Shops, hospitals and stations need clean, dry floors every night, and they lack people to walk behind a machine for hours. They need an autonomous commercial floor scrubber-dryer: it finds its own way, wets and scrubs the floor, takes the dirty water back in the same pass, and returns to its station to recharge, fill and empty. A cleaner must still be able to stop it, push it away when it is dead, and service it with little training.

It works indoors on wet floors with detergent, among people, and passes ordinary doors. The maker is a small cleaning-machine works used to sheet metal and plastics. Its moulds for large plastic parts cannot hold metal inserts, and machines are assembled by hand.

| Need | Target or limit |
|---|---|
| Volume; works cost | 300 a year; at most €9,000 |
| Length x width x height in work | 1,000 x 750 x 1,200 mm |
| Mass, dry, with battery | 170 kg |
| Clean water; dirty-water tank | 46 L; 46 L |
| Scrubbed width; theoretical rate | 450 mm; 2,000 m²/h |
| Weight on the scrubbing surface | at least 15 kg |
| Run time | 5 h on 48 V, in a quiet setting of 400 W |
| Recharge | 2 h, from the station's 37 A |
| Turning round | in a 1.5 m aisle |
| Ramp, laden, travelling | 6 % |
| Floor unevenness followed | 8 mm up or down |
| Scrubbing and drying tools | come off without hand tools |
| Stop control, or touching a standing obstacle at front or sides | cuts every drive without software |
| Existing station | two level contact bars 48 mm apart, their middle 445 mm above the floor; fill nozzle on the centreline at 870 mm; open tray beneath for dirty water |

# The design

**What the brief asks of the machine**

I allow 152 kg dry, so with 46 L aboard it weighs 198 kg, or 1,940 N. A 6 % ramp takes 116 N and rolling at 2 % another 39 N, 155 N together. The suction fan can pull 12 kPa. Both wheels at peak push with 600 N, which is the load case for a snag or a wall.

**Fitting it into a metre**

1. **Two disc brushes side by side.** One disc of the required 450 mm, set behind the front castors, would reach back among the gearmotors and could not be lifted there. Moving the drive wheels clear of it makes the machine some 50 mm longer, and its torque would pull the machine to one side. Two 260 mm discs, 262 mm apart, scrub 522 mm. They turn against each other, so their torques cancel.

2. **Two driven wheels behind the brushes, two castors in front.** A single steered drive wheel needs two motors as well, one of them to steer, and a slewing bearing besides. Two wheels steer by their speeds and turn the machine on the spot. At 7.8 N m each for the ramp, motors rated 13 N m and 30 at peak suffice. Each hub runs on two 6205 bearings on a fixed steel spindle, so the gearbox shaft carries torque only. With 1,000 N on one wheel and 500 N sideways at its tread, the journal sees 15 + 50 = 65 N m, or 72 MPa. Power-off brakes hold it; a T-handle releases both for pushing.

3. **The recovery tank nests in the clean tank.** Side by side, the tanks would shift up to 46 kg across the machine as they empty and fill. A bag in one tank saves room, but wears and is hard to rinse.

**Keeping brush and squeegee on the floor**

4. **The deck hangs on four parallel links, 155 mm between pivots.** It stays level while it sinks 20 mm for bristle wear or rises 30 mm for travel. Its 19 kg load the brushes. A 1,500 N actuator lifts it through a slot with 10 mm of float each way, and can add up to 120 N through its sprung nut while the bristles are long. Then each brush carries 153 N; at friction 0.35 and a mean radius of 98 mm it needs 5.2 N m, against 5.5 rated. On a guessed friction that is too close: the press must be capped at 40 N, for 3.9 N m.

5. **The lift also changes the brushes.** Magnets hold them. Raised to 40 mm, the deck carries the brushes against fixed pins that push each one 8 mm off its hub. The side bumper rail swings up and the brush slides out.

6. **The squeegee trails on a pivot, 10 degrees each way.** Its blades span 664 mm, wider than the brushes. The beam roofs a channel of 39 x 16 mm; 13.5 L/s drawn from both sides gives 6.75 L/s / 624 mm² = 11 m/s. A second 1,500 N actuator lifts it. Two knobs hold the beam in slots open astern, so a snag pulls it off.

**Vacuum, knocks and the cost aim**

7. **Tanks, lid and top housing are rotomoulded HDPE.** The cost aim decides this: closed hollow shapes come from one thin mould, while injection moulding needs welded halves and heavy tools. At 12 kPa a recovery-tank side of 0.145 m² takes 1.7 kN, so 18 mm flutes stiffen its 6 mm wall; its deflection and creep are still to be worked out. As the moulds take no inserts, pins form closed bosses for self-tapping ones. Large covers are vacuum formed ABS.

8. **The frame is welded S235 on a 6.35 mm chassis plate.** The bumper's sensing edge lies 161 mm below the chassis. If two hangers, 50 x 6.35 mm, take all 600 N, they see 97 N m / 672 mm³ = 144 MPa. A wall met at 1.26 m/s adds 157 J; the speed that edge and hangers bear must be worked out. Ended ahead of the squeegee, the side edges would leave the last 240 mm to the guard rollers, which stand 9 mm farther out than the edges there. So a tail of 50 x 6.35 mm on each side rail carries its edge on to the rear corner, 20 mm farther out than the rollers at any swing. Turning on the spot at 13 N m per wheel, the machine can load a tail with 2 x 130 N x 217 mm = 56 N m, or 168 MPa.

**Power, stopping and finding the way**

9. **Two 48 V, 24 Ah lithium iron phosphate packs** hold 2,304 Wh, low in the frame. The quiet budget is fan 110 W, brushes 140, wheels 55, electronics 80, water 15: 400 W.

10. **One hard-wired stop chain.** Key, stop button and three safety edges lie in series with the coils of the main contactor and stop relay. Opening it cuts every drive and closes the brakes.

11. **The front cameras sit on steel.** A mast carries the three front cameras and the low lidar, so removing the front cover leaves the cameras' aim alone. A dome lidar, two side cameras and ultrasonic sensors fill the gaps. Two props take the push of docking.

12. **Hoses and leads.** A 1 1/4 inch suction hose climbs the right rear corner, the drain hose hangs at the left. Leads have slack at both lifts and pass the back cover in open notches.

**How the pieces are made**

- Frame, brackets, deck, links, bumper: laser cut, mostly bent or rolled, painted; pivot seats reamed.
- Spindles, drive caps, hubs, guard rollers: turned. Squeegee beam and brass contacts: milled.
- Small visible fittings, lenses, debris basket: injection moulded, with draft.
- Elbows, float head, filler neck, camera seats: sintered PA12, where bends and undercuts would need costly cores. Light posts, cover hooks and feet: printed ABS.
- Blades: die cut rubber behind laser-cut stainless straps. Standpipe, link bars and eject pins: sawn.
- Bought: motors, actuators, fan, pump, valves, battery, electronics, sensors, brushes, castors, hoses, hinges.

**Order of assembly**

1. Weld and coat the frame; fit castors.
2. Hang the finished deck; add squeegee arm and actuators.
3. Fit drive wheels and bumper.
4. Fit batteries, pump, valve, fuse, contactor, light posts and sensor hub.
5. Build both tanks on their shelf with fan, computer, drivers and board; lower them in.
6. Fit squeegee and suction hose, then the top housing with console and lid.
7. Fit cameras, front cover and low lidar, then rear and side covers.

For service, the side covers unhook after two screws each. The basket lifts out under the lid.

**Check against the brief**

| Target | Verdict |
|---|---|
| 300 a year | Processes chosen for it; the hours of hand assembly aren't worked out yet |
| €9,000 | Not costed, which must be done before release; rotomoulding, forming, printed fittings and bought drives serve it |
| Size | Met: 890 x 722 x 1,070 mm of 1,000 x 750 x 1,200; about 930 long with the squeegee fully swung. A door 800 mm clear leaves 39 mm a side; steering through it is to be tested |
| 170 kg | Estimated at 152 kg; to be weighed |
| 46 L and 46 L | Met to the brim, but missed in work: the recovery tank reports full at about 37.5 L, 8.5 L short. To take 46 L it must grow taller and the lid rise with it, while the top housing grows upward and keeps its fill port at the station's height; or does the buyer accept an earlier trip to the station? |
| 450 mm; 2,000 m²/h | Met: 522 mm; at 120 rpm, 1.26 m/s, about 2,360 m²/h |
| 15 kg | Met: 19 kg by weight alone |
| 5 h at 400 W | To be tested; 2,000 of 2,304 Wh. Full power, 650 W, gives about 3 h |
| 2 h recharge | To be tested; 48 Ah / 37 A = 1.3 h plus taper |
| 1.5 m aisle | Met: the farthest corner is under 635 mm from the axle's middle, so a turn takes 1,270 mm |
| 6 % ramp | Met: 7.8 of the 13 N m to which the driver limits each wheel |
| 8 mm unevenness | Met by weight alone: deck 10 mm each way, squeegee at least as much. Missed upward at 120 N, which uses up the nut's 12 mm; the cap of 40 N leaves 8 |
| Tools off by hand | Met; renewing the blades needs a hex key |
| Hard-wired stop | Met: key, stop button and edges open one chain; the side edges run on to the rear corners and stand farther out than the guard rollers at any swing |
| Station | Met: contacts 48 mm apart about 445 mm, nozzle at 870. Open: does the buyer's tray reach the drain, 690 mm behind the contacts? |
| Wet floors, detergent | Not shown: sealing and paint are to be tested |

Other trade-offs:

- A strip of at least 100 mm along walls stays unscrubbed; without the tails of the side edges it would be 77 mm. As touching the wall cuts the drives, the machine must keep clear of it, and turn away in a wide curve: on the spot, a rear corner swings out by 93 mm.
- At peak torque with only the recovery tank full, the front is held down by an estimated 263 N m against 255; 8 N m, on a ramp as on the level, is too little to trust to an estimate, so the traction driver is set to the rated 13 N m per wheel, which lifts with only 255 x 13 / 30 = 111 N m. The 260 N left can't start the 75 mm castors over a sill of 8 mm, which takes 263 N m / 475 mm x 0.785 = 435 N: larger castors or a run-up must be worked out, and lower sills tested.
- The drain hose's mouth lies below the full level, so it has a pinch cuff.
- The batteries come out only after the back cover, rear panel, fuse, diode and contactor.

Open points, not yet in the model that follows:

- A taller recovery tank: holds up the machine's release until it is drawn, or the buyer accepts 37.5 L in work.
- The cap of 40 N on the brushes' press, and larger castors or a run-up for sills of 8 mm.

design.py (build123d, millimetres) builds the pieces and their assembly, and ends with product, the parts list, where each made piece names the folder of its shop programs. Its other words: bodies: what moves as one, the first standing still; joins: how the copies of a body hold; joints: a tree, each at 0 in the pose drawn; stops: copies that meet at the end of a range; loops: pins that close a linkage; rolls: how it runs on the floor; cables: drawn only; order: each copy with the way it comes from, and how far; show: about six seconds of the product at work; along: threaded on before the wire is fixed; slings: cloth or cord fast to two bodies; carries: the load of its use; yearly: how many are made in a year; spec: the ratings, loads, sizes and flows of such a product; drives: what moves each axis. Part 1 of 5:

FILE: design.py
"""Autonomous floor scrubber-dryer with two disc brushes, 46 L of clean water and a 46 L recovery tank. +x is the rear, -y the left side."""
import math
from functools import cache
from math import atan2, cos, degrees, hypot, radians, sin, sqrt, tan

from build123d import *


SIDES = (-1, 1)  # left, right
UP = (Align.CENTER, Align.CENTER, Align.MIN)
DOWN = (Align.CENTER, Align.CENTER, Align.MAX)
CUT = Mode.SUBTRACT
REACH = 400  # past the machine's side, for profiles that run right across

# Sheet gauges, their inner bend radii, and holes
PLATE, FORK_T, SHEET, THIN, SKIN = 6.35, 4.76, 3.04, 2.28, 1.52
BEND_R = {PLATE: 6.5, SHEET: 3.5, THIN: 2.5}
CLEAR = {3: 3.4, 4: 4.5, 5: 5.5, 6: 6.6, 8: 9}
PILOT = 3.2  # for the 4.2 screws that cut their own thread
CLINCH = {3: (4.2, 12), 4: (5.4, 7.9), 5: (6.4, 8.7)}  # self-clinching parts: the hole, and the standoff's length or the nut's diameter
INSERT = {4: (7, 9, 6.2), 6: (10, 13, 9)}  # blind self-tapping inserts: outside diameter, length and pilot hole
ACCESS_D, LOOM_D = 14, 24
FIT_WALL, DRAFT = 2.4, 1.5  # of the moulded fittings
CORE_DRAFT = 2  # of the cores that a rotomoulding shrinks onto

# Body: a leaning prism with cut front corners
SKIRT_Z, BAND_Z, BAND_REAR_Z, BAND_TOP, ROOF_Z = 195, 850, 819, 940, 1032
NOSE_X, NOSE_Y, BODY_Y, TAIL_X = 21, 149, 305, 785
FRONT_LEAN, CORNER_LEAN, SIDE_LEAN, CORNER_ANGLE = 2.75, 1.7, 2, 42
STEP_X = (491, 550)  # the band steps down here
SEAM = 2

# Lid, console and handle
LID_Z, LID_REAR_X, LID_WALL, LID_R, LID_OPEN = 945, 565, 3.5, 6.5, 90
ROOF_X, ROOF_Y, ROOF_CORNER_Y, ROOF_CORNER_ANGLE = 138, 222, 139, 50
LID_FRONT_SLOPE, LID_CORNER_SLOPE, LID_SIDE_SLOPE = 42, 36, 36  # from upright
LID_TIP = (73, 22)  # the steeper facet behind each hinge: its foot, and its lean
NOTCH_Y, NOTCH = 114, ((112, 1019), (158, 935))
GRIP_X, GRIP_Y, GRIP_DEEP, GRIP_SLOT = 488, 68, 24, 20
CONSOLE_X, CONSOLE_TOP_X, CONSOLE_SLOPE, CONSOLE_DEEP = 568, 651, 40, 62
WELL_Y, WELL_LEDGE, WELL_TOP, WELL_GAP = 240, 910, 962, 7  # above its ledge the well closes in on the recovery tank
WELL_SEAL, WELL_SEAL_AT = (9, 12), (614, 924)  # thickness and width; x of its arch, and z of its ring
HANDLE_X, HANDLE_TOP, HANDLE_LOW, HANDLE_BAR, HANDLE_R, HANDLE_RAKE = 883, 902, (836, 856), 40, (42, 22), 15
HANDLE_RELIEF = (190, 12)  # under the middle of the bar: half its length, and its depth
HOUSING_WALL, HOUSING_R = 4, 7
PANEL_T, PANEL = 3, ((230, -203, 8), (230, -66, 20), (206, -21, 8))  # across, and down the slope from the roof
PANEL_WINDOW = (-118, 100, 400, 12)  # down the slope; length, width and radius in plan
SCREEN_AT, SCREEN = (-49, -119), (222, 135)
SCREEN_DEEP, SCREEN_HOLES, SCREEN_POST = 13, 100, 45  # VESA 100
READER_AT, READER = (151, -95), (44, 34, 6)
KEY_AT, BUTTON_AT, PANEL_HOLE, BUTTON_D = (151, -150), (151, -184), 22.5, 12
STOP_AT, STOP_COLLAR, AERIAL_AT, AERIAL_STUD = (612, -175), 16, (610, 178), 16
HINGE_X, HINGE_Y, KNUCKLE_D, LEAF_T, LEAF_X = 63, (116, 139, 162), 9, 4, 118
HINGE_SCREW_X, LID_LEAF_Y, BAND_LEAF_Y = (92, 110), 130, 151
DOME_FOOT, DOME_LEAN, DOME_Z, DOME_D, DOME_BASE, DOME_FLOOR = (42, 930), 40, 976, 72, (56, 14), 3
DOME_FACE = ((90, 0), (109.5, 15), (109.5, 101))  # across, and up the slope
DOME_PAD = (-57, 38, 30, 0.8)  # the sunk pad beside the dome: place, length, width and depth
DOME_SKIRT = ((-30, -14), (3, -14), (14, -6.5), (20, -7.5), (67, -63), (86, -47), (97.5, -8), (130, -8))  # up the slope, and depth
DOME_BRACKET = (132, 50, 28)  # its heel, half its width, and half the gap between its feet
POD_AT, POD_TURN, POD, POD_HIGH, POD_WALL = (628, 884), 37, (140, 58), (7, 35), 2.8
FILL_Z, FILL_FACE, FILL_BODY, FILL_T, FLAP_T = 882, (174, 60), (144, 38, 40), 2.5, 1.5
CAMERA, CAMERA_HOLE_PITCH, CAMERA_GAP = (90, 22, 14), 45, 1.5  # the front cameras stand clear of the cover

# Tanks
TANK_WALL, TANK_R = 6, 9.5
CLEAN_LOW, CLEAN_LEG_X, CLEAN_CHIN, SHELF_Z = 383, (155, 309), 480, 570
CHANNEL_X, CHANNEL_Y, FILL_HOSE_HOLE = 188, 161, 40  # room for the sensor column
BROW, REBATE = ((42, 764), (168, 808)), 20  # the edge under each upper light: along the corner facet, and height
RECESS_Y, RECESS_X, RECESS_TOP, RECESS_R = 266, 196, (692, 757), (18, 36)
NEST_X, NEST_Y, NEST_Z = 264, 196, 655
FILLER_AT, FILLER_D, FILLER_SPIGOT, FILLER_HOLES, FILLER_WALL = (203, -205), 84, 44, (90, 50), 2.5  # the clean tank's neck, under the lid
DIRTY_Y, DIRTY_X, DIRTY_TOP, DAM = 190, (268, 736), 940, (567, 585, 955)  # behind the lid the roof steps up
FLUTE_R, FLUTE_DEEP, FLUTE_BLEND = 20, 18, 10  # flutes stiffen the recovery tank against the vacuum
SIDE_FLUTES, FRONT_FLUTE_Y, REAR_FLUTE_Y = ((310, 880), (400, 880), (510, 880), (655, 830)), (-100, 0, 100), (-30, 30)  # x, and z of the end
MOUTH_X, MOUTH, MOUTH_DEEP = 413, (214, 260, 30), 20  # the sunk rim under the lid
HAND_HOLE = (320, 85)  # the opening ahead of the basket: its front, and half its width
GASKET, GROOVE_DEEP, GASKET_LIP = (268, 344, 18, 40), 5, 1.5  # length, width, land and radius of the lid's seal; how far its lip is drawn into the tank
LID_RIB, LID_RIB_Y = (206, 44, 30), (-88, 0, 88)  # they stiffen the lid against the vacuum
PIPE_D, PIPE_BORE, HOSE_D, HOSE_BORE, HOSE_BEND = 31.75, 27, 38, 30, 45  # 1 1/4 inch hose, stretched over its pipes
GROMMET_D, BUSHING_D, SPIGOT_D, GROMMET_LIP, RUBBER_GRIP = 38, 22, 16, 2, 0.4  # holes in the tanks, and how far the rubber is oversize
ELBOW_OUT, ELBOW_IN, ELBOW_LEG = 26, (77, 14), 52
INLET_AT, DRAIN_AT, DOCK_DRAIN_AT, DOCK_DRAIN_EAR = (460, 885), (600, 600), (708, 82), 33
STRAINER_AT, STRAINER_EAR, STRAINER_STATIONS = (-216, 407), (22, 10), (20, 55)  # behind the left cover; its tap and its bowl, from the tank
FULL_AT = (355, 868)  # the recovery tank reports full here; the float shuts some 25 mm higher
FAN_AT, STANDPIPE_TOP, CONNECTOR = (600, 110), 914, (40, 41, 5.5)  # the connector's thread, its hole, and its reach below the tank
FLOAT_D, FLOAT_OFF, FLOAT_DROP, FLOAT_SEAT, FLOAT_CAGE, FLOAT_DUCT = 40, 58, 80, 30, (64, 58), (46, 26)  # the ball rests so far under its seat
FLOAT_SLOTS = (20, 5, 44)  # two rows; 20 L/s through them lifts with 6 Pa, and the ball weighs 78
BASKET, BASKET_R, BASKET_KEY_R, BASKET_RIM, BASKET_PLAY, BASKET_HOLE = (92, 220, 95), 12, 45, (64, 242, 3), 1.5, 44  # one wide corner keys it
FAN_TOP, FAN, FAN_PCD, FAN_EAR, FAN_GASKET = 563, (130, 50, 80, 60), 144, 13, (86, 56, 10)
HORN, EXHAUST_X = (82, 47, -24), 660  # the mouth of the fan's outlet, and where its hose begins
SUCTION_AT, DRAIN_HOSE_X, DRAIN_HOSE_Z = (718, DIRTY_Y + ELBOW_OUT), 675, (241, 581, 690, 750)

# Formed covers; corners are x, z and radius
COVER_WALL, COVER_R, COVER_DRAFT, FORM_EXTRA = 3, 5.5, 3, 12
FORM_PLAY = 0.1  # the side away from the tool is not exact
SIDE_RIM_Y, SIDE_PROUD = 269, 2
SIDE_COVER = ((199, 195), (641, 195), (641, 404, 150), (546, 691, 60), (199, 691, 32))
WING_Y = 245
PANEL_REAR = ((762, 199), (762, 432, 25), (793, 494, 25), (785, 813))
PANEL_FRONT = ((554, 813), (554, 690, 60))
HOSE_GROOVE = ((636, 440), (650, 440), (641, 768, 12), (741, 768, 38), (741, 694, 24), (708, 690, 8), (708, 220, 52), (648, 220), (648, 199))
PANEL_FLANGE = ((552, 640), (552, 540), (607, 322))
BACK_RIM_X, BACK_Y, BACK_X, BACK_STEP, BACK_Z = 748, 240, (758, 783), (432, 494), (197, 811)
COLUMN_Y, COLUMN_Z, COLUMN_PROUD, COLUMN_DRAFT, FRONT_RIM_X = 80, (326, 838), 9, 25, 147
FRONT_EDGE = ((284, 180), (284, 381), (166, 447, 10), (166, 764, 6), (259, 812), (259, 860))  # y, z and radius

# Sensor column: height of each centre, width and height
EYE_Z, EYE = 794, (124, 54)
NICHE_Z, NICHE = 640, (124, 184)
NICHE_PROFILE = ((90, 0), (86, -9), (60, -42), (3, -4), (-3, -4), (-22, -44), (-62, -34), (-90, 0))  # height and depth
DOCK_Z, DOCK, CONTACT, CONTACT_EDGE, CONTACT_PITCH, CONTACT_SCREWS = 445, (120, 116), (88, 23, 11), 1.5, 48, 50
DOCK_EYE, DOCK_EYE_CASE = (28, 6), (36, 14, 8)
SCOOP_AT, SCOOP, SCOOP_POST = (116, 710), (44, 50), 40
LIDAR_Z, HOOD, HOOD_FRAME, HOOD_WALL, HOOD_DRAFT = 274, (172, 80), (192, 90), 3, 1
LIDAR_X, LIDAR_HEAD = 62, 6.72  # ISO 10642 M3
SONAR_AT, TWIN_AT, SIDE_SONAR_AT, SONAR_D, TWIN_PITCH = (119, 812), (117, 262), (181, 215), 16, 26
WINDOW_R, WINDOW_PLAY, LIP = 8, 0.4, 5
UPPER_LIGHT, LOWER_LIGHT, LIGHT_SEAT, LIGHT_BOARD, LIGHT_LEAD = (134, 20, 8), (286, 236, 380), 9, (116, 12, 1.6), 50

# Frame
CHASSIS_Z = 205
CHASSIS_TOP = CHASSIS_Z + PLATE
BACK_PLANE = 745
COVER_TAB_X, COVER_TAB_Y, HOOK_X, HOOK_Z, HOOK_DROP = (330, 520), 285, (289, 444), 620, 5.5
MAST_X, MAST_Y, MAST_FLANGE, MAST_TOP, MAST_WINDOW_Z = 112, 140, 45, 836, (365, 760)
HOUSING_BRACKET, HOUSING_BRACKET_AT, HOUSING_SET = (40, 115, 810), (95, 824), 4  # flange, half width and foot; its screws; how far it is set up or down
EYE_BRACKET, NICHE_BRACKET = (78, 112, 28), (34, 679)  # half spans of bridge and feet, and height; half width, and z of the screws
DOCK_PROP, DOCK_PROP_AT = 85, (52, 440)  # two posts take the push of docking
CHASSIS_PORT, MAST_PORT, MAST_WINDOW = 28, 14, (140, 80, 20)
LEG_WINDOWS = (((488, 396), (110, 60, 15)), ((608, 345), (72, 190, 15)))  # x and z; width, height and radius
SADDLE_X, SADDLE_Y, FOOT = (208, 292), 222, 32
TOWER_X, TOWER_LEG_X, TOWER_Y, SHELF_FLANGE = (325, 736), (410, 668), 190, 22
POST_Y, POST_TAB = 185, 36
WING = ((694, CHASSIS_TOP), (694, 312, 10), (606, 320, 6), (552, 540), (552, 600, 10), (660, 680, 20), (660, 800, 6))
REAR_PANEL_Y, REAR_PANEL_Z, BREAKER_AT, BREAKER_WINDOW = 204, (214, 462), (120, 330), (44, 60, 8)

# Running gear
AXLE_X, WHEEL_D, WHEEL_W, CHEEK_Y, CHEEK = 605, 200, 50, 166, (124, 42, 50)
GEARBOX_PCD, SHAFT_D, SHAFT_KEY, SHAFT_END = 70, 14, 5, 83
SPINDLE_FLANGE, SEAL, BEARING, BEARING_Z, SPINDLE_END = (88, 8), (30, 47, 7), (25, 52, 15), 30, 64  # 6205 bearings
BEARING_RACE, CLIP_GROOVE = 33.6, (23.9, 1.3)  # DIN 471, 25 x 1.2
HUB_D, HUB_Z, HUB_FLANGE, WHEEL_PCD, WHEEL_WEB = 74, (21, 66), (112, 40, 50), 94, 8
CAP_T, CAP_BOSS, CAP_PCD, CAP_SPIGOT = 8, (30, 84), 63, (51.94, 46)
JOURNAL, SPINDLE_BORE, GEARBOX_PILOT, LEAD_IN = 25.01, 20, (30, 3), 0.8  # the journal is k5
HUB_BORE = BEARING[1] - 0.02  # N7: the outer rings turn under the load
BEARING_END = BEARING_Z + 2 * BEARING[2]
SHAFT_KEYWAY = (SHAFT_KEY, SHAFT_D / 2 + 2.3)  # DIN 6885
BRAKE_LEVER, RELEASE_AT, RELEASE_D = (130, 136, 48), (735, -165, 180), 12  # the lever's two faces from the cheek, and its reach
CASTOR_AT, CASTOR_H, CASTOR_HOLES, CASTOR_TRAIL, CASTOR_D, CASTOR_BOX = (100, 70), 100, (61.5, 51.5), 30, 75, (86, 124)

# Brush deck
DECK_X, DISC_Y, BRUSH_D, BRISTLE, BRUSH_TOP, DECK_Z, DECK_R = 320, 131, 260, 32, 50, 80, 140  # the bristles splay into the 2 mm between the brushes
DECK_WEAR, DECK_CARRY, DECK_LIFT = 20, 30, 40  # down on worn bristles, up for travel, and up to throw off the brushes
EJECT_AT, EJECT_TIP, EJECT_HOLE = (82, 57), BRUSH_TOP + DECK_CARRY + 2, 24  # two pins over each brush
DECK_TOP = DECK_Z + PLATE
RIM_R, RIM_LOW, RIM_ARC, CURTAIN = 137, 38, 250, (12, 56, 3)
BRUSH_MOTOR_OFF, BRUSH_MOTOR_TURN, BRUSH_PCD, BRUSH_SHAFT, BRUSH_KEY = 70, 55, 72, 20, 6
BRUSH_HUB, DRIVE_PIN_R, DRIVE_PIN_L, DRIVE_PIN_HOLE, MAGNET = (110, 10, 40, 27), 42, 20, 7.97, (12, 5)
BRUSH_BORE, BRUSH_PIN_HOLE = 44, 10
CONE, CONE_SEAT = (BRUSH_BORE - 0.4, 11, 22, 20), (16, 4)  # pilot and its length, tip and whole length; counterbore, and the metal under the screw
BRUSH_MOTOR_D, BRUSH_GEARBOX = 80, (96, 45)
BRUSH_KEYWAY = (BRUSH_KEY, BRUSH_SHAFT / 2 + 2.8)  # DIN 6885
LINK, LINK_W, LINK_X, LUG_Y, LUG_HOLES, LUG_W, BAR_D, BAR_AT = 155, 22, 170, 40, (22, 62), 28, 12.7, 50
PIVOT_D, PIVOT_L, END_PLAY, BUSH = 8, 10, 0.25, (10, 9.5, 15, 1)  # ISO 7379 shoulder screw; bush outside, length, flange and its thickness
PIVOT_THREAD, SLIDE_WASHER = 11, (16, 2.5)
DECK_RAM_X, ARM_RAM_X, RAM_TOP, RAM_SHUT, RAM_LUG, RAM_EYE, RAM_FLOAT, FORK_Y = 350, 685, 340, 180, 32, 6.1, 20, 15
LINK_Y = LUG_Y + PLATE + BUSH[3] + END_PLAY
LINK_DROP = CHASSIS_Z - DECK_TOP - sum(LUG_HOLES)
LINK_RUN = sqrt(LINK ** 2 - LINK_DROP ** 2)

# Squeegee
BEAM_Y, BEAM_Z = 312, (16, 85)  # the channel under the beam is 39 x 16 at the most: 11 m/s from each side at 13.5 L/s
BEAM_REAR, BEAM_FRONT = (826, 1200), (787, 6000)  # x at the middle, and radius; the blades all but meet at their ends
BLADE_T, BLADE_TOP, BLADE_OVER, STRAP_Z, STRAP_Y, STRAP_SCREW_Z = 4, 76, 20, (22, 78), 305, 58
STRAP_SCREW_Y, NOTCH_PITCH = {BEAM_REAR: (-265, -160, -50, 50, 160, 265), BEAM_FRONT: (-255, -150, -60, 60, 150, 255)}, 70
STUB_X, STUB_TOP, STUB_SEAT, STUB_WALL, KNOB_AT = 806, 122, 8, 3.175, (804, 103)
STUB_SEAT_D, STUB_PORT = 32, 25
ROLLER_AT, ROLLER, ROLLER_BORE, ROLLER_RECESS, ROLLER_COLLAR, ROLLER_EDGE = (755, 290), (96, 26), 8.2, (54, 19.7), (20, 1), 1.5
TRAILER_AT, TRAILER_D, TRAILER_TRAIL, TRAILER_TOP = (848, 235), 40, 14, 140
ARM_PIVOT, ARM_X, ARM_STROKE, SWIVEL_X, SWING, SWING_PIN = (600, 170), (660, 767), (-4, 21), 715, 10, 40  # beyond this swing the rollers would meet the bumper
CARRIER_TOP = BEAM_Z[1] + PLATE
ARM_Z = CARRIER_TOP + BUSH[3]

# Bumper
BUMPER_X, BUMPER_NOSE_Y, BUMPER_Y, BUMPER_Z, BUMPER_R = 2, 167, 320, (30, 135), (26, 40)
BUMPER_JOINT, BUMPER_END, LEDGE, EDGE = 218, 610, 28, (9, 28)
RAIL_TAIL, TAIL_SLOPE, TAIL_BEND = (540, 685, 880, 352, 50), 30, 45  # x of its start, outer bend and end; its face from the middle, and its height
SKIRT_ENDS, SKIRT_T, SKIRT_SCREW_X, SKIRT_SCREW_Z = (118, 385), 7, (195, 244, 360), 42
FRONT_FLAP = (2 * SKIRT_ENDS[0] - 4, 46, 3)
HANGER_W, HANGER_REACH, HANGER_SCREWS, BOW_HANGER_X, RAIL_HANGER_X = 50, (7, 58), (18, 28), 190, (246, 475)
RAIL_PIN, RAIL_HINGE, RAIL_HINGE_SCREW, RAIL_OPEN = (-32, 7), (46, 3, 8), -45, 90  # from the rail's face and the hanger's top; width, leaf and knuckle
RAIL_REST = 14  # the shut rail lies on its hangers, which end so far inside it

# Electrics and water
BATTERY_AT, BATTERY = (515, 84), (210, 114, 230)  # two packs; each slides out astern once rear panel, fuse, diode and contactor are off
BOARD_AT, BOARD, BOARD_HOLES, BOARD_GAP = (540, 500), (240, 80, 1.6), (228, 68), CLINCH[3][1] - THIN
PLUGS = ("edges", "supply", "sensor hub", "deck actuator", "pump", "valve", "clean level", "drivers", "squeegee actuator", "contactor", "computer", "console", "drain valve", "dirty level")
PLUG_PITCH, PLUG_ROW = 16.5, -24
PLUG_X = {name: PLUG_PITCH * ((len(PLUGS) - 1) / 2 - k) for k, name in enumerate(PLUGS)}
COMPUTER_AT, COMPUTER = (680, -72), (110, 190, 76)
DRIVER, PUMP_AT, VALVE_AT = (110, 90, 32), (250, -130), (250, 120)
SENSOR_HUB_Z, HUB_SOCKETS, HUB_SOCKET_PITCH, HUB_SOCKET = 505, 9, 11.5, (9, 14, 6)  # a row on each side


def facing(point, heading, lean):
    """A plane through point whose outside faces heading (0 is the front, 90 the right), tipped back by lean; x runs level."""
    h, t = radians(heading), radians(lean)
    return Plane(point, (-sin(h), -cos(h), 0), (-cos(h) * cos(t), sin(h) * cos(t), sin(t)))


def on(plane, z, along=0):
    """The place on a leaning plane at height z, moved along its level axis."""
    return plane.location * Pos(along, (z - plane.origin.Z) / plane.y_dir.Z)


def seat(point, outward):
    """The place of a screw: where its head bears, and the way that it comes out."""
    return Plane(point, z_dir=outward).location


def ring(diameter, count, start=0, z=0):
    return [Rot(0, 0, start + 360 * k / count) * Pos(diameter / 2, 0, z) for k in range(count)]


def grid(dx, dy, z=0):
    return [Pos(i * dx / 2, j * dy / 2, z) for i in SIDES for j in SIDES]


def each(frames, places):
    return [frame * place for frame in frames for place in places]


def lifted(places, by):
    return [place * Pos(0, 0, by) for place in places]


def behind(screws, through):
    """The places of the nuts, under so much material."""
    return [place * OVER for place in lifted(screws, -through)]


def desk_x(z, under=0):
    return CONSOLE_TOP_X + (ROOF_Z - z) * tan(radians(CONSOLE_SLOPE)) - under / cos(radians(CONSOLE_SLOPE))


def on_arc(arc, y, out=0, z=0):
    """The place at y on a face of the squeegee beam, so far behind it; its z points to the rear, square to the face."""
    x, radius = arc
    return Pos(x - radius, 0, z) * Rot(0, 0, degrees(math.asin(y / radius))) * Pos(radius + out, 0, 0) * Rot(0, 90, 0)


# The facets of the body
FRONT = facing((NOSE_X, 0, SKIRT_Z), 0, FRONT_LEAN)
COLUMN = FRONT.offset(COLUMN_PROUD)
CORNER = {s: facing((NOSE_X, s * NOSE_Y, SKIRT_Z), s * CORNER_ANGLE, CORNER_LEAN) for s in SIDES}
FLANK = {s: facing((0, s * BODY_Y, SKIRT_Z), s * 90, SIDE_LEAN) for s in SIDES}
BODY_FACETS = (FRONT, *CORNER.values(), *FLANK.values())
ROOF_SIDES = [facing((0, s * ROOF_Y, ROOF_Z), s * 90, LID_SIDE_SLOPE) for s in SIDES]
ROOF_CORNERS = [facing((ROOF_X, s * ROOF_CORNER_Y, ROOF_Z), s * ROOF_CORNER_ANGLE, LID_CORNER_SLOPE) for s in SIDES]
ROOF_FRONT, ROOF_TIP = facing((ROOF_X, 0, ROOF_Z), 0, LID_FRONT_SLOPE), facing((LID_TIP[0], 0, LID_Z), 0, LID_TIP[1])
DESK = facing((CONSOLE_TOP_X, 0, ROOF_Z), 180, CONSOLE_SLOPE)
DOME_PLATE = facing((DOME_FOOT[0], 0, DOME_FOOT[1]), 0, DOME_LEAN)
ABOVE, BELOW, AHEAD, ASTERN, OVER = (0, 0, 1), (0, 0, -1), (-1, 0, 0), (1, 0, 0), Rot(180, 0, 0)
HALF_TURN = {-1: Rot(0, 0, 180), 1: Rot(0, 0, 0)}

# Where the units stand
AXLES = [Plane((AXLE_X, s * (CHEEK_Y + PLATE), WHEEL_D / 2), (s, 0, 0), (0, s, 0)).location for s in SIDES]
CASTORS = [Pos(CASTOR_AT[0], s * CASTOR_AT[1], CASTOR_H) for s in SIDES]
CASTOR_WHEELS = each(CASTORS, [Pos(CASTOR_TRAIL, 0, CASTOR_D / 2 - CASTOR_H) * Rot(90, 0, 0)])
BEARINGS = each(AXLES, [Pos(0, 0, BEARING_Z + k * BEARING[2]) for k in range(2)])
RIMS = [Pos(DECK_X, s * DISC_Y) * Rot(0, 0, s * 90) for s in SIDES]
DISCS = [Pos(DECK_X, s * DISC_Y, 0) * Rot(0, 0, s * BRUSH_MOTOR_TURN) for s in SIDES]
EJECT_PINS = [Pos(DECK_X + k * EJECT_AT[0], s * (DISC_Y - k * EJECT_AT[1]), EJECT_TIP) for s in SIDES for k in SIDES]
LINK_ROOTS = [(LINK_X, CHASSIS_Z - h) for h in LUG_HOLES]
LINK_ENDS = [(LINK_X + LINK_RUN, DECK_TOP + h) for h in LUG_HOLES[::-1]]
LINKS = [Pos(x, 0, z) * Rot(0, degrees(atan2(LINK_DROP, LINK_RUN)), 0) for x, z in LINK_ROOTS]
RAM_ENDS = ((DECK_RAM_X, DECK_TOP + RAM_LUG), (ARM_RAM_X, ARM_Z + PLATE + RAM_LUG))
RAMS = [Pos(x, 0, RAM_TOP) * OVER for x, _ in RAM_ENDS]
RAM_OUT = [RAM_TOP - z - RAM_SHUT for _, z in RAM_ENDS]
FORK = [Pos(0, s * (FORK_Y - FORK_T / 2)) * Rot(90, 0, 0) for s in SIDES]
LUGS = [Pos(0, s * (LUG_Y + PLATE / 2)) * Rot(90, 0, 0) for s in SIDES]
ROLLERS = [Pos(ROLLER_AT[0], s * ROLLER_AT[1], CARRIER_TOP) for s in SIDES]
TRAILERS = [Pos(TRAILER_AT[0], s * TRAILER_AT[1], 0) for s in SIDES]
TRAILER_WHEELS = each(TRAILERS, [Pos(TRAILER_TRAIL, 0, TRAILER_D / 2) * Rot(90, 0, 0)])
BUMPER_CORNER_X = BUMPER_X + BUMPER_Y - BUMPER_NOSE_Y
HANGERS = [Pos(x, s * y, BUMPER_Z[1] - SHEET) * Rot(0, 0, s * turn) for s in SIDES
           for x, y, turn in (((BUMPER_X + BUMPER_CORNER_X) / 2, (BUMPER_NOSE_Y + BUMPER_Y) / 2, 135), (BOW_HANGER_X, BUMPER_Y, 90))]
RAIL_HANGERS = [Pos(x, s * BUMPER_Y, BUMPER_Z[1] - SHEET) * Rot(0, 0, s * 90) for s in SIDES for x in RAIL_HANGER_X]
RAIL_AXIS = Pos(RAIL_PIN[0], 0, RAIL_PIN[1]) * Rot(90, 0, 0)
RAIL_SKIRTS = [Pos((BUMPER_JOINT + 1 + SKIRT_ENDS[1]) / 2, s * (BUMPER_Y - SHEET)) * HALF_TURN[s] for s in SIDES]
RELEASE = Plane(Vector(RELEASE_AT) + (PLATE / 2, 0, 0), (0, 1, 0), ASTERN).location
HINGES = [Pos(HINGE_X, s * HINGE_Y[1], LID_Z) for s in SIDES]
DOME = on(DOME_PLATE, DOME_Z)
DOME_CUP = DOME_PLATE.location.inverse() * DOME
GRIP_TRAY = Pos(GRIP_X + 9 + GRIP_SLOT / 2, 0, ROOF_Z)
FILL_SPOUT = Pos(0, 9 - FILL_BODY[1] / 2, -FILL_BODY[2] - 20)
PODS = [on(FLANK[s], POD_AT[1], -s * POD_AT[0]) * Rot(0, 0, s * POD_TURN) for s in SIDES]
POD_FACE = Pos(0, 0, sum(POD_HIGH) / 2) * Rot(degrees(atan2(POD_HIGH[1] - POD_HIGH[0], POD[1] - 8)), 0, 0)
FILL = on(FRONT, FILL_Z)
EYE_PLACE, NICHE_PLACE, DOCK_PLACE = (on(COLUMN, z) for z in (EYE_Z, NICHE_Z, DOCK_Z))
EYE_FACE = Pos(0, 0, -14)
NICHE_FACES = [Pos(0, (a[0] + b[0]) / 2, (a[1] + b[1]) / 2) * Rot(degrees(atan2(a[1] - b[1], a[0] - b[0])), 0, 0) for a, b in (NICHE_PROFILE[1:3], NICHE_PROFILE[5:7])]
CAMERAS = [EYE_PLACE * EYE_FACE * Pos(0, 0, -FIT_WALL - CAMERA_GAP) * Rot(FRONT_LEAN, 0, 0), *lifted(each([NICHE_PLACE], NICHE_FACES), -FIT_WALL - CAMERA_GAP), *lifted(each(PODS, [POD_FACE]), -POD_WALL)]
SCREEN_PLACE, FILLER = DESK.location * Pos(*SCREEN_AT), Pos(*FILLER_AT, BAND_TOP)
FILLER_PORT, BASKET_PLACE = Pos(*FILLER_AT, BAND_Z - SEAM), Pos(INLET_AT[0], 0, DIRTY_TOP - MOUTH_DEEP)
KEY, BUTTON = (DESK.location * Pos(*at, PANEL_T) for at in (KEY_AT, BUTTON_AT))
STOP, AERIAL = (Pos(*at, ROOF_Z) for at in (STOP_AT, AERIAL_AT))
CONTACTS = [Pos(0, s * CONTACT_PITCH / 2, -COVER_WALL) for s in SIDES]
SCOOPS = [on(FRONT, SCOOP_AT[1], -s * SCOOP_AT[0]) for s in SIDES]
SCOOP_FLOOR = Pos(0, 0, (SCOOPS[0].position.X - MAST_X + SCOOP_POST + 3) / cos(radians(FRONT_LEAN))) * Rot(FRONT_LEAN, 0, 0)
SONARS = [on(FRONT, SONAR_AT[1], -s * SONAR_AT[0]) for s in SIDES] + [on(FLANK[s], SIDE_SONAR_AT[1], -s * SIDE_SONAR_AT[0]) for s in SIDES]
TWINS = [on(FRONT, TWIN_AT[1], -s * TWIN_AT[0]) for s in SIDES]
TWIN_EYES = [Pos(0, s * TWIN_PITCH / 2, 0) for s in SIDES]
BROW_SLOPE = degrees(atan2(BROW[1][1] - BROW[0][1], BROW[1][0] - BROW[0][0]))
UPPER_LIGHTS = [on(CORNER[s], (BROW[0][1] + BROW[1][1]) / 2 + 14, -s * (BROW[0][0] + BROW[1][0] - 6) / 2) * Rot(0, 0, -s * BROW_SLOPE) * HALF_TURN[s] for s in SIDES]
LOWER_LIGHTS = [on(FLANK[s].offset(-LIGHT_SEAT), sum(LOWER_LIGHT[1:]) / 2, -s * SIDE_SONAR_AT[0]) * Rot(0, 0, 90) for s in SIDES]
HOOD_FLOOR = LIDAR_Z - HOOD[1] / 2
INLET = Plane((INLET_AT[0], DIRTY_Y, INLET_AT[1]), ASTERN, (0, 1, 0)).location
DRAIN = Plane((DRAIN_AT[0], -DIRTY_Y, DRAIN_AT[1]), BELOW, (0, -1, 0)).location
STANDPIPE = seat((*FAN_AT, SHELF_Z), BELOW)
FLOAT_HEAD, FLOAT_REST = Pos(*FAN_AT, STANDPIPE_TOP), Pos(0, -FLOAT_OFF, -FLOAT_DROP - FLOAT_D / 2)
FLOAT_PIN = FLOAT_REST * Pos(-30, 0, -FLOAT_D / 2 - 3) * Rot(0, 90, 0)
STRAINER = Plane((CLEAN_LEG_X[1], *STRAINER_AT), (0, 1, 0), ASTERN).location
DOCK_DRAIN = Plane((*DOCK_DRAIN_AT, SHELF_Z), ASTERN, BELOW).location
FILL_ELBOW = Plane((CHANNEL_X, 0, 790), ABOVE, AHEAD).location
FILL_HOSE_WAY = seat((CHANNEL_X - 34, 0, BAND_Z), BELOW)
LEVEL_SENSOR, LEVEL_SWITCH = seat((CLEAN_LEG_X[1], 90, 420), ASTERN), seat((FULL_AT[0], DIRTY_Y, FULL_AT[1]), (0, 1, 0))
EXHAUST = seat((EXHAUST_X, FAN_AT[1] + HORN[1], FAN_TOP + HORN[2]), ASTERN)
HOSE_CLAMPS = each([INLET, DRAIN], [Pos(ELBOW_LEG - 18, 0, ELBOW_OUT) * Rot(0, 90, 0) * Rot(0, 0, -90)])
BATTERIES = [Pos(BATTERY_AT[0], s * BATTERY_AT[1], CHASSIS_TOP) for s in SIDES]
NOZZLES = [Pos(DECK_X - 75, s * DISC_Y, DECK_TOP) for s in SIDES]
TOWER_UNDER = SHELF_Z - THIN
BOARD_PLACE = Plane((BOARD_AT[0], TOWER_Y + BOARD_GAP, BOARD_AT[1]), AHEAD, (0, 1, 0)).location
DRIVERS = [Plane((490, s * TOWER_Y, z), (-s, 0, 0), (0, s, 0)).location for s, z in ((-1, 300), (-1, 490), (1, 300))]  # traction, brushes, converter
SENSOR_HUB = Plane((MAST_X, 0, SENSOR_HUB_Z), ABOVE, AHEAD).location
HUB_PORTS = {s: [seat((HUB_SOCKET_PITCH * (HUB_SOCKETS // 2 - k), s * DRIVER[1] / 2, DRIVER[2] / 2), (0, s, 0)) for k in range(HUB_SOCKETS)] for s in SIDES}
EDGE_LEADS = [seat((x, s * BUMPER_Y, BUMPER_Z[0] + EDGE[1] - 4), (0, s, 0)) for x, s in ((BUMPER_JOINT - 35, -1), (BUMPER_JOINT + 17, -1), (BUMPER_JOINT + 17, 1))]
CONTACTOR, CHARGE_DIODE, FUSE = (Pos(x, y, CHASSIS_TOP) for x, y in ((700, -134), (700, -80), (690, 118)))
BREAKER = Plane((BACK_PLANE + SKIN, *BREAKER_AT), (0, 1, 0), ASTERN).location

# Where the screws bear, but for those of the squeegee
CASTOR_BOLTS = [p * OVER for p in each(CASTORS, grid(*CASTOR_HOLES, -2.5))]
GEARBOX_SCREWS = ring(GEARBOX_PCD, 4, 45, SPINDLE_FLANGE[1])
WHEEL_BOLTS = ring(WHEEL_PCD, 4, 45, HUB_FLANGE[2] + WHEEL_WEB)
SET_SCREW = seat((CAP_BOSS[0] / 2, 0, CAP_BOSS[1] - 5), ASTERN)
CAP_SCREWS = ring(CAP_PCD, 4, 45, HUB_Z[1] + CAP_T)
BRUSH_MOTOR_SCREWS = [p * OVER for p in ring(BRUSH_PCD, 4, 45, DECK_Z)]
DRIVE_PINS, MAGNETS = ring(2 * DRIVE_PIN_R, 3, 60), ring(2 * DRIVE_PIN_R, 3)
PIVOTS = [seat((x, s * (LUG_Y + PLATE), z), (0, s, 0)) for x, z in (*LINK_ROOTS, *LINK_ENDS, ARM_PIVOT) for s in SIDES] + [Pos(x, 0, CARRIER_TOP) for x in (SWIVEL_X, SWIVEL_X + SWING_PIN)]
RAM_PINS = [seat((x, -FORK_Y, z), (0, 1, 0)) for x, low in RAM_ENDS for z in (RAM_TOP, low)]
KNOBS = [Pos(KNOB_AT[0], s * KNOB_AT[1], CARRIER_TOP) for s in SIDES]
EAR_SCREWS = [Pos(x, s * y, CARRIER_TOP) for s in SIDES for x, y in ((795, 215), (792, 240))]
REAR_STRAP_SCREWS = [on_arc(BEAM_REAR, y, BLADE_T + SKIN, STRAP_SCREW_Z) for y in STRAP_SCREW_Y[BEAM_REAR]]
FRONT_STRAP_SCREWS = [on_arc(BEAM_FRONT, y, -BLADE_T - SKIN, STRAP_SCREW_Z) * OVER for y in STRAP_SCREW_Y[BEAM_FRONT]]
HANGER_HOLES = [Pos(-HANGER_SCREWS[0], s * HANGER_SCREWS[1] / 2, SHEET) for s in SIDES]
BUMPER_SCREWS = each(HANGERS, HANGER_HOLES)
RAIL_HINGE_HOLES = [[Pos(x, s * HANGER_SCREWS[1] / 2, z + RAIL_HINGE[1]) for s in SIDES] for x, z in ((RAIL_HINGE_SCREW, 0), (-HANGER_SCREWS[0], SHEET))]  # in the hanger, and in the rail
RAIL_BASE_SCREWS, RAIL_LEAF_SCREWS = (each(RAIL_HANGERS, holes) for holes in RAIL_HINGE_HOLES)
SKIRT_SCREWS = [p * Pos(-SHEET - SKIRT_T, 0, SKIRT_SCREW_Z - p.position.Z) * Rot(0, -90, 0)
                for p in (*HANGERS[::2], *(Pos(x, s * BUMPER_Y) * Rot(0, 0, s * 90) for run in (SKIRT_SCREW_X[:1], SKIRT_SCREW_X[1:]) for s in SIDES for x in run))]  # four in the bow, two in each rail
SADDLE_SCREWS = [Pos(x, s * (SADDLE_Y + 18), CHASSIS_TOP + THIN) for s in SIDES for x in (SADDLE_X[0] + 14, SADDLE_X[1] - 14)]
TOWER_SCREWS = [Pos(x, s * (TOWER_Y + 18), CHASSIS_TOP + THIN) for s in SIDES for x in (TOWER_LEG_X[0] + 14, TOWER_LEG_X[1] - 14)]
BATTERY_EARS = grid(BATTERY[0] + 18, 92, 3)
BATTERY_SCREWS = each(BATTERIES, BATTERY_EARS)
CLEAN_TANK_SCREWS = [seat((x, s * 100, z - THIN), BELOW) for x, z in ((PUMP_AT[0], CLEAN_LOW), (365, SHELF_Z)) for s in SIDES]
DIRTY_TANK_SCREWS = [seat((x, y, TOWER_UNDER), BELOW) for x, y in ((590, -120), (712, 150))]
HOUSING_SCREWS = [seat((x, s * y, z - SHEET), BELOW) for x, y, z in ((MAST_X + 26, 90, BAND_Z), (BACK_PLANE + 21, 210, BAND_REAR_Z)) for s in SIDES]
HOUSING_BRACKET_SCREWS = [seat((MAST_X - SHEET, s * HOUSING_BRACKET_AT[0], HOUSING_BRACKET_AT[1]), AHEAD) for s in SIDES]
CAMERA_HOLES = [Pos(s * CAMERA_HOLE_PITCH / 2, 0, -CAMERA[2]) * OVER for s in SIDES]
CAMERA_SCREWS = lifted(each(CAMERAS, CAMERA_HOLES), THIN)
CAMERA_BRACKET_SCREWS = [seat((MAST_X - THIN, s * y, z), AHEAD) for y, z in ((EYE_BRACKET[1] - 12, CAMERAS[0].position.Z), (NICHE_BRACKET[0] - 12, NICHE_BRACKET[1])) for s in SIDES]
DOCK_PROPS = [seat((MAST_X, s * DOCK_PROP_AT[0], DOCK_PROP_AT[1]), AHEAD) for s in SIDES]
SCREEN_STUDS = [p * OVER for p in grid(SCREEN_HOLES, SCREEN_HOLES, -SCREEN_DEEP)]
SCREEN_POSTS = each([SCREEN_PLACE], SCREEN_STUDS)
SCREEN_SCREWS = lifted(SCREEN_POSTS, SCREEN_POST + HOUSING_WALL)
STRAINER_EARS = [Pos(s * STRAINER_EAR[0], STRAINER_EAR[1]) for s in SIDES]
STRAINER_SCREWS = lifted(each([STRAINER], STRAINER_EARS), GROMMET_LIP + 3)
DOCK_DRAIN_STUDS = [DOCK_DRAIN * Pos(0, s * DOCK_DRAIN_EAR) for s in SIDES]
FLOAT_POSTS = [Pos(0, y, DAM[2] - TANK_WALL - STANDPIPE_TOP) for y in (FLOAT_DUCT[0] / 2 + 3, -FLOAT_OFF - FLOAT_DUCT[0] / 2 - 3)]
FLOAT_SCREWS = lifted(each([FLOAT_HEAD], FLOAT_POSTS), TANK_WALL)
HOOK_STUDS = [seat((x, s * RECESS_Y, HOOK_Z), (0, s, 0)) for s in SIDES for x in HOOK_X]
SIDE_COVER_SCREWS = [seat((x, s * COVER_TAB_Y, CHASSIS_Z), BELOW) for s in SIDES for x in COVER_TAB_X]
CORNER_PANEL_SCREWS = {s: [seat((x, s * (WING_Y + COVER_WALL), z), (0, s, 0)) for x, z in ((620, 340), (598, 440), (566, 560))] for s in SIDES}
CORNER_PANEL_SCREWS[-1].append(seat((712, -WING_Y - COVER_WALL, 730), (0, -1, 0)))
BACK_COVER_SCREWS = [seat((x, s * 218, z), ASTERN) for x, z in zip(BACK_X, (300, 740)) for s in SIDES]
REAR_PANEL_SCREWS = [seat((BACK_PLANE + SKIN, s * (REAR_PANEL_Y - 9), z), ASTERN) for s in SIDES for z in (REAR_PANEL_Z[0] + 25, REAR_PANEL_Z[1] - 20)]
SCOOP_SCREWS = each(SCOOPS, [SCOOP_FLOOR])
HOOD_SCREWS = [seat((MAST_X - HOOD_WALL, s * 62, LIDAR_Z), AHEAD) for s in SIDES]
LIDAR_SCREWS = [seat((LIDAR_X, s * 20, HOOD_FLOOR), BELOW) for s in SIDES]
CONTACT_BOLTS = each(CONTACTS, [Pos(s * CONTACT_SCREWS / 2, 0, -COVER_WALL) * OVER for s in SIDES])
TERMINALS = each([DOCK_PLACE], [p * OVER for p in CONTACTS])  # a brass post on the back of each contact takes the lug
TERMINAL_POST, LUG_T = 12, 2
POST_SCREWS = [Pos(x, s * 246, CHASSIS_TOP + 6) for s in SIDES for x in (160, 184)]
LID_LEAF_SCREWS = [seat((x, s * LID_LEAF_Y, LID_Z - LEAF_T), BELOW) for s in SIDES for x in HINGE_SCREW_X]
BAND_LEAF_SCREWS = [seat((x, s * BAND_LEAF_Y, BAND_TOP - HOUSING_WALL), BELOW) for s in SIDES for x in HINGE_SCREW_X]
DOME_BRACKET_SCREWS = [seat((118, s * 40, BAND_TOP - HOUSING_WALL), BELOW) for s in SIDES]
DOME_HOLES = [Pos(s * 20, 0, -DOME_BASE[1]) * OVER for s in SIDES]
DOME_SCREWS = lifted(each([DOME], DOME_HOLES), DOME_FLOOR + THIN)
LOOM_HOLES = [seat((BACK_PLANE + 21, s * 120, BAND_REAR_Z), BELOW) for s in SIDES]
GRIP_SCREWS = [GRIP_TRAY * Pos(-2, s * 40, 3 - GRIP_DEEP) for s in SIDES]
CONSOLE_SCREWS = [Pos(s * u, v, PANEL_T) for s in SIDES for u, v in ((216, -188), (216, -78), (150, -32))]
POD_SCREWS = [Pos(s * 55, 0, POD_WALL) for s in SIDES]
FILL_SCREWS = [Pos(s * 80, 0, FILL_T) for s in SIDES]
FAN_STUDS = [Pos(*FAN_AT, SHELF_Z) * p * OVER for p in ring(FAN_PCD, 3)]
COMPUTER_STUDS = [Pos(*COMPUTER_AT, SHELF_Z) * p * OVER for p in grid(COMPUTER[0] - 30, COMPUTER[1] + 16)]
BOARD_POSTS = grid(*BOARD_HOLES) + grid(BOARD_HOLES[0] / 3, BOARD_HOLES[1])
DRIVER_EARS = [Pos(s * (DRIVER[0] / 2 + 7), 0, 3) for s in SIDES]
UNIT_EARS = [Pos(s * 32, 0, 3) for s in SIDES]  # pump, valve, contactor, charge diode and fuse holder
UNIT_PLACES = [Pos(*PUMP_AT, CHASSIS_TOP), Pos(*VALVE_AT, CHASSIS_TOP), CONTACTOR, CHARGE_DIODE, FUSE]
SCOOP_POSTS = [seat((MAST_X, p.position.Y, p.position.Z), AHEAD) for p in SCOOP_SCREWS]
BACK_POSTS = [seat((BACK_PLANE, p.position.Y, p.position.Z), ASTERN) for p in BACK_COVER_SCREWS]
HUB_SCREWS = [p * OVER for p in lifted(DISCS, BRUSH_TOP - CONE_SEAT[1])]
PANEL_NUTS = [p * OVER * Pos(0, 0, wall) for p, wall in ((STOP, HOUSING_WALL), (KEY, PANEL_T), (BUTTON, PANEL_T), (AERIAL, HOUSING_WALL))]
RAM_NUTS = [p * OVER for p in RAM_PINS]
PIPE_PORTS, SMALL_PORTS = [INLET, DRAIN, DOCK_DRAIN], [STRAINER, FILL_ELBOW, LEVEL_SENSOR, LEVEL_SWITCH]
MOTOR_PORT, TAP_PORT = (520, 168), (425, -243)
CHASSIS_PORTS = [Pos(x, s * y, CHASSIS_TOP) for x, y in ((188, 150), MOTOR_PORT) for s in SIDES] + [Pos(*at, CHASSIS_TOP) for at in (DOCK_DRAIN_AT, TAP_PORT)]  # leads and water tubes
MAST_PORTS = [seat((MAST_X + SHEET, 0, HOOD_FLOOR + 18), ASTERN)]
PIVOT_BUSHES = lifted(PIVOTS[:10], END_PLAY) + PIVOTS[10:11]
PIVOT_NUTS, CASTOR_NUTS = behind(PIVOTS + ROLLERS, PLATE), behind(CASTOR_BOLTS, 2.5 + PLATE)
MAST_WINDOWS = [Plane.YZ.offset(MAST_X + SHEET).location * Pos(0, z) for z in MAST_WINDOW_Z]
LEG_TRIMS = [Plane((x, s * TOWER_Y, z), ASTERN, (0, s, 0)).location for s, ((x, z), _) in zip((-1, 1, 1), (LEG_WINDOWS[0], *LEG_WINDOWS))]

# Self-clinching nuts, on the back of the thin sheets
MAST_NUTS = {4: behind(each([SENSOR_HUB], DRIVER_EARS), 3 + SHEET) + behind(CAMERA_BRACKET_SCREWS, THIN + SHEET),
             5: behind(SCOOP_POSTS + DOCK_PROPS, SHEET) + behind(HOOD_SCREWS, HOOD_WALL + SHEET) + behind(HOUSING_BRACKET_SCREWS, 2 * SHEET)}
POST_NUTS = {s: behind(CORNER_PANEL_SCREWS[s], COVER_WALL + SHEET)
             + [p for p in behind(REAR_PANEL_SCREWS, SKIN + SHEET) + behind(BACK_POSTS, SHEET) if s * p.position.Y > 0] for s in SIDES}
LEG_NUTS, DOME_NUTS = behind(each(DRIVERS, DRIVER_EARS), 3 + THIN), behind(DOME_BRACKET_SCREWS, HOUSING_WALL + THIN)
BOARD_STANDOFFS = lifted(each([BOARD_PLACE], BOARD_POSTS), -CLINCH[3][1])


# ---------------------------------------------------------------- modelling steps that many pieces share
def outline(plane, corners):
    """A polygon on a plane; a corner with a third number is rounded to that radius."""
    with BuildSketch() as sketch:
        points = [c[:2] for c in corners]
        area = sum(a[0] * b[1] - a[1] * b[0] for a, b in zip(points, points[1:] + points[:1]))
        Polygon(*(points if area > 0 else points[::-1]), align=None)
        for x, y, *radius in corners:
            if radius and radius[0]:
                fillet(sketch.vertices().sort_by_distance((x, y, 0))[0], radius[0])
    return plane * sketch.sketch


def panel(place, width, height, radius):
    """A rounded rectangle at a place."""
    with BuildSketch() as sketch:
        RectangleRounded(width, height, radius)
    return place * sketch.sketch


def slot(place, length, width, turn=0):
    with BuildSketch() as sketch:
        SlotOverall(length, width, rotation=turn)
    return place * sketch.sketch


def mirrored(half, axis=0):
    """The corners of one half, and their mirror images in the first or second coordinate."""
    return [*half, *(tuple(-v if k == axis else v for k, v in enumerate(c)) for c in half[::-1])]

def beside(line, by):
    """A polyline moved to its left; each corner also says which way it turns (1 is to the left)."""
    ways = [(Vector(*b[:2]) - Vector(*a[:2])).normalized() for a, b in zip(line, line[1:])]
    moved = []
    for point, u, v in zip(line, ways[:1] + ways, ways + ways[-1:]):
        step = Vector(-u.Y - v.Y, u.X + v.X) * (by / (1 + u.dot(v)))
        moved.append((point[0] + step.X, point[1] + step.Y, round(math.copysign(1, u.cross(v).Z)) if u.dot(v) < 0.9999 else 0))
    return moved


def strip(plane, line, thickness, radius=None):
    """The section of a bent sheet that lies to the left of a line. A corner's third number is the radius on the line itself."""
    far = beside(line, thickness)
    radii = [c[2] if len(c) > 2 else (radius or BEND_R.get(thickness, 0)) + thickness * (f[2] > 0) for c, f in zip(line, far)]
    near = [(*c[:2], r * abs(f[2])) for c, f, r in zip(line, far, radii)]
    return outline(plane, near + [(*f[:2], (r - thickness * f[2]) * abs(f[2])) for f, r in zip(far, radii)][::-1])


def drafted(plane, corners, start, end, angle):
    """A pad with this outline on the plane, from start to end along its normal, narrowing that way."""
    with BuildPart() as pad:
        extrude(outline(plane.offset(start), corners), end - start, dir=plane.z_dir)
        draft([f for f in pad.faces() if abs(f.normal_at().dot(plane.z_dir)) < 0.5], plane, angle)
    return pad.part


def funnel(mouth, mouth_size, floor, floor_size, radius):
    """A taper between two rounded rectangles."""
    with BuildPart() as taper:
        loft([panel(mouth, *mouth_size, radius), panel(floor, *floor_size, radius)])
    return taper.part


def tub(place, size, radius, deep):
    """A rounded block under a place, with draft."""
    return funnel(place, size, place * Pos(0, 0, -deep), grown(size, -deep * tan(radians(DRAFT))), radius)


def grown(size, by):
    return [v + 2 * by for v in size[:2]]


def peg(place, diameter, high):
    """A round core or boss that widens from this diameter, with draft."""
    with BuildPart() as cone:
        with Locations(place):
            Cone(diameter / 2, diameter / 2 + high * tan(radians(DRAFT)), high, align=UP)
    return cone.part


def across(corners, half_width=REACH, mode=Mode.ADD):
    """Extrudes a side profile (x, z) to both sides."""
    extrude(outline(Plane.XZ, corners), half_width, both=True, mode=mode)


def turned(corners):
    """Revolves a profile (radius, z) about z."""
    revolve(outline(Plane.XZ, corners), Axis.Z)


def block(x, y, z, mode=Mode.ADD):
    """A box between the pairs x, y and z."""
    with Locations((sum(x) / 2, sum(y) / 2, sum(z) / 2)):
        Box(*(abs(b - a) for a, b in (x, y, z)), mode=mode)


def rod(diameter, z0, z1, mode=Mode.ADD):
    with Locations((0, 0, (z0 + z1) / 2)):
        Cylinder(diameter / 2, abs(z1 - z0), mode=mode)


def drill(places, diameter, depth=12, start=1):
    """Holes under the places, begun a little outside."""
    with Locations(*lifted(places, start)):
        Cylinder(diameter / 2, depth + start, align=DOWN, mode=CUT)


def trim(*planes, inset=0):
    for plane in planes:
        split(bisect_by=plane.offset(-inset), keep=Keep.BOTTOM)


def creases(part):
    """Edges at which two faces meet at an angle."""
    faces = {}
    for face in part.faces():
        for edge in face.edges():
            faces.setdefault(edge, []).append(face)
    return [e for e, f in faces.items() if len(f) == 2 and f[0].normal_at(e.center()).cross(f[1].normal_at(e.center())).length > 0.01]


def inside(body, wall):
    """The room that a wall of even thickness leaves in a body."""
    return body.solid().offset_3d([], -wall)


def hollow(body, wall):
    add(body)
    add(inside(body, wall), mode=CUT)


def domed(radius, deep, top=0):
    """A pin with a round end beyond this depth."""
    with BuildPart(mode=Mode.PRIVATE) as peg:
        with BuildSketch(Plane.XZ):
            with BuildLine():
                Polyline((0, -deep - radius), (0, top), (radius, top), (radius, -deep))
                RadiusArc((radius, -deep), (0, -deep - radius), radius)
            make_face()
        revolve(axis=Axis.Z)
    return peg.part


def insert_pins(inserts):
    """The mould's pins for the inserts' pilot holes; the melt closes over them."""
    # The shop's rotational mould holds no inserts, so they are screwed in afterwards
    return [place * domed(INSERT[d][2] / 2, INSERT[d][1]) for d, places in inserts.items() for place in places]


def bossed(body, wall, inserts):
    """A rotomoulding with a closed boss round each insert."""
    hollow(body, wall)
    add([place * domed(INSERT[d][2] / 2 + wall, INSERT[d][1], -wall / 2) for d, places in inserts.items() for place in places])
    add(insert_pins(inserts), mode=CUT)


def right_hand(left):
    with BuildPart() as right:
        add(left)
        mirror(about=Plane.XZ, mode=Mode.REPLACE)
    return right.part


# ---------------------------------------------------------------- rotomoulded: tanks, top housing and lid
def cover_seat(s):
    """The recess in which a side cover lies; its bevel runs round the front corner in a widening blend."""
    deep = BODY_Y - (RECESS_TOP[1] - SKIRT_Z) * tan(radians(SIDE_LEAN)) - RECESS_Y
    corner, up = Vector(RECESS_X, s * RECESS_Y, RECESS_TOP[0]), Vector(0, s * deep, RECESS_TOP[1] - RECESS_TOP[0])
    with BuildPart() as recess:
        block((RECESS_X, TAIL_X), (s * RECESS_Y, s * REACH), (0, ROOF_Z))
        trim(facing(corner, -s * 90, degrees(atan2(deep, up.Z))))
        for k in (-0.8, 3):
            r = RECESS_R[0] + k * (RECESS_R[1] - RECESS_R[0])
            with BuildSketch(Plane(corner + up * k, ASTERN, up)):
                with Locations((r / 2 - 0.5, s * (r / 2 - 0.5))):
                    Rectangle(r + 1, r + 1)
                with Locations((r, s * r)):
                    Circle(r, mode=CUT)
        loft(ruled=True, mode=CUT)
    return recess.part


@cache
def clean_tank_body():
    with BuildPart() as tank:
        top, rear = BAND_Z - SEAM, STEP_X[1] - SEAM
        across([(0, CLEAN_CHIN), (CLEAN_LEG_X[0], CLEAN_LOW), (CLEAN_LEG_X[1], CLEAN_LOW), (CLEAN_LEG_X[1], SHELF_Z), (rear, SHELF_Z), (rear, BAND_REAR_Z - 1), (STEP_X[0], top), (0, top)])
        trim(*BODY_FACETS)
        taper = tan(radians(CORE_DRAFT))
        extrude(outline(Plane.XY, mirrored([(0, CHANNEL_Y), (CHANNEL_X, CHANNEL_Y - CHANNEL_X * taper)], 1)), ROOF_Z, mode=CUT)
        extrude(outline(Plane.XY.offset(NEST_Z), mirrored([(NEST_X, NEST_Y), (TAIL_X, NEST_Y + (TAIL_X - NEST_X) * taper)], 1)), ROOF_Z, mode=CUT)  # the recovery tank nests here
        (u0, z0), (u1, z1) = BROW
        rebate = [(0, z0 - u0 * tan(radians(BROW_SLOPE))), (u1, z1), (u1, ROOF_Z), (0, ROOF_Z)]
        for s in SIDES:
            extrude(outline(CORNER[s], [(-s * u, z - SKIRT_Z) for u, z in rebate]), REBATE, both=True, mode=CUT)  # for the front cover
            add(cover_seat(s), mode=CUT)
        fillet(creases(tank.part), TANK_R)
    return tank.part


CLEAN_TANK_INSERTS = {6: lifted(CLEAN_TANK_SCREWS, -THIN) + HOOK_STUDS, 4: each([STRAINER], STRAINER_EARS)}
CLEAN_TANK_HOLES = [(SMALL_PORTS[:3], BUSHING_D), ([FILLER_PORT], FILLER_HOLES[1]), ([Pos(CHANNEL_X + 30, 0, BAND_Z - SEAM)], 4)]  # the last is the vent


def make_clean_tank():
    with BuildPart() as tank:
        bossed(clean_tank_body(), TANK_WALL, CLEAN_TANK_INSERTS)
        for places, diameter in CLEAN_TANK_HOLES:
            drill(places, diameter)
    return tank.part


def flute(start, end):
    """A round bar with round ends."""
    run = Vector(end) - Vector(start)
    with BuildPart() as bar:
        with BuildSketch(Plane.XZ):
            with Locations((0, run.length / 2)):
                SlotCenterToCenter(run.length, 2 * FLUTE_R, rotation=90)
            split(bisect_by=Plane.YZ)
        revolve(axis=Axis.Z)
    return seat(start, run) * bar.part


DIRTY_UNDER = CONSOLE_DEEP + 5  # the tank's back slopes so far under the desk
DIRTY_KNEE = ROOF_Z - (DIRTY_X[1] - desk_x(ROOF_Z, DIRTY_UNDER)) / tan(radians(CONSOLE_SLOPE))


@cache
def dirty_tank_body():
    """The flutes of the walls run out at the bottom, and those of the floor lie along the way to the sump."""
    with BuildPart() as tank:
        (front, rear), step, out = DIRTY_X, STEP_X[1] + SEAM, FLUTE_R - FLUTE_DEEP
        across([(front, NEST_Z), (step, NEST_Z), (step, SHELF_Z), (rear, SHELF_Z), (rear, DIRTY_KNEE), (desk_x(DAM[2], DIRTY_UNDER), DAM[2]), DAM[1:], (DAM[0], DIRTY_TOP), (front, DIRTY_TOP)], DIRTY_Y)
        upright = [(x, s * (DIRTY_Y + out), top) for x, top in SIDE_FLUTES for s in SIDES]
        upright += [(front - out, y, SIDE_FLUTES[0][1]) for y in FRONT_FLUTE_Y] + [(rear + out, y, DIRTY_KNEE - 50) for y in REAR_FLUTE_Y]
        flutes = [flute((x, y, SHELF_Z - 30), (x, y, top)) for x, y, top in upright] + [flute((front + 58, y, NEST_Z - out), (step - 40, y, NEST_Z - out)) for y in FRONT_FLUTE_Y]
        add(flutes, mode=CUT)
        rims = [e for e in creases(tank.part) if any(bar.distance_to(e @ 0.5) < 0.01 for bar in flutes)]
        fillet([e for e in rims if e.geom_type == GeomType.LINE or e.radius < FLUTE_R - 0.01], FLUTE_BLEND)
        with BuildPart(mode=Mode.PRIVATE) as dish:
            add(drafted(Plane((MOUTH_X, 0, DIRTY_TOP), z_dir=BELOW, x_dir=ASTERN), mirrored([(MOUTH[0] / 2, s * MOUTH[1] / 2, MOUTH[2]) for s in SIDES]), -1, MOUTH_DEEP, 10))
            fillet(dish.edges().group_by(Axis.Z)[0], 3)
        add(dish.part, mode=CUT)
        fillet(creases(tank.part), TANK_R)
    return tank.part


def basket_plan(by):
    """The basket's corners, so far outside its top; the wide one lies astern on the left."""
    x, y = (v / 2 for v in grown(BASKET, by))
    return [(-x, -y, BASKET_R + by), (x, -y, BASKET_KEY_R + by), (x, y, BASKET_R + by), (-x, y, BASKET_R + by)]


def tank_mouth():
    """A bay that fits the basket one way round, and a hand hole ahead of it."""
    bay, (front, half) = basket_plan(BASKET_PLAY), HAND_HOLE
    shoulder, front = bay[0][0], front - INLET_AT[0]
    return outline(Plane(BASKET_PLACE), [*bay, (shoulder, half, 5), (front, half, 20), (front, -half, 20), (shoulder, -half, 5)])


DIRTY_TANK_INSERTS = {6: lifted(DIRTY_TANK_SCREWS, -THIN)}
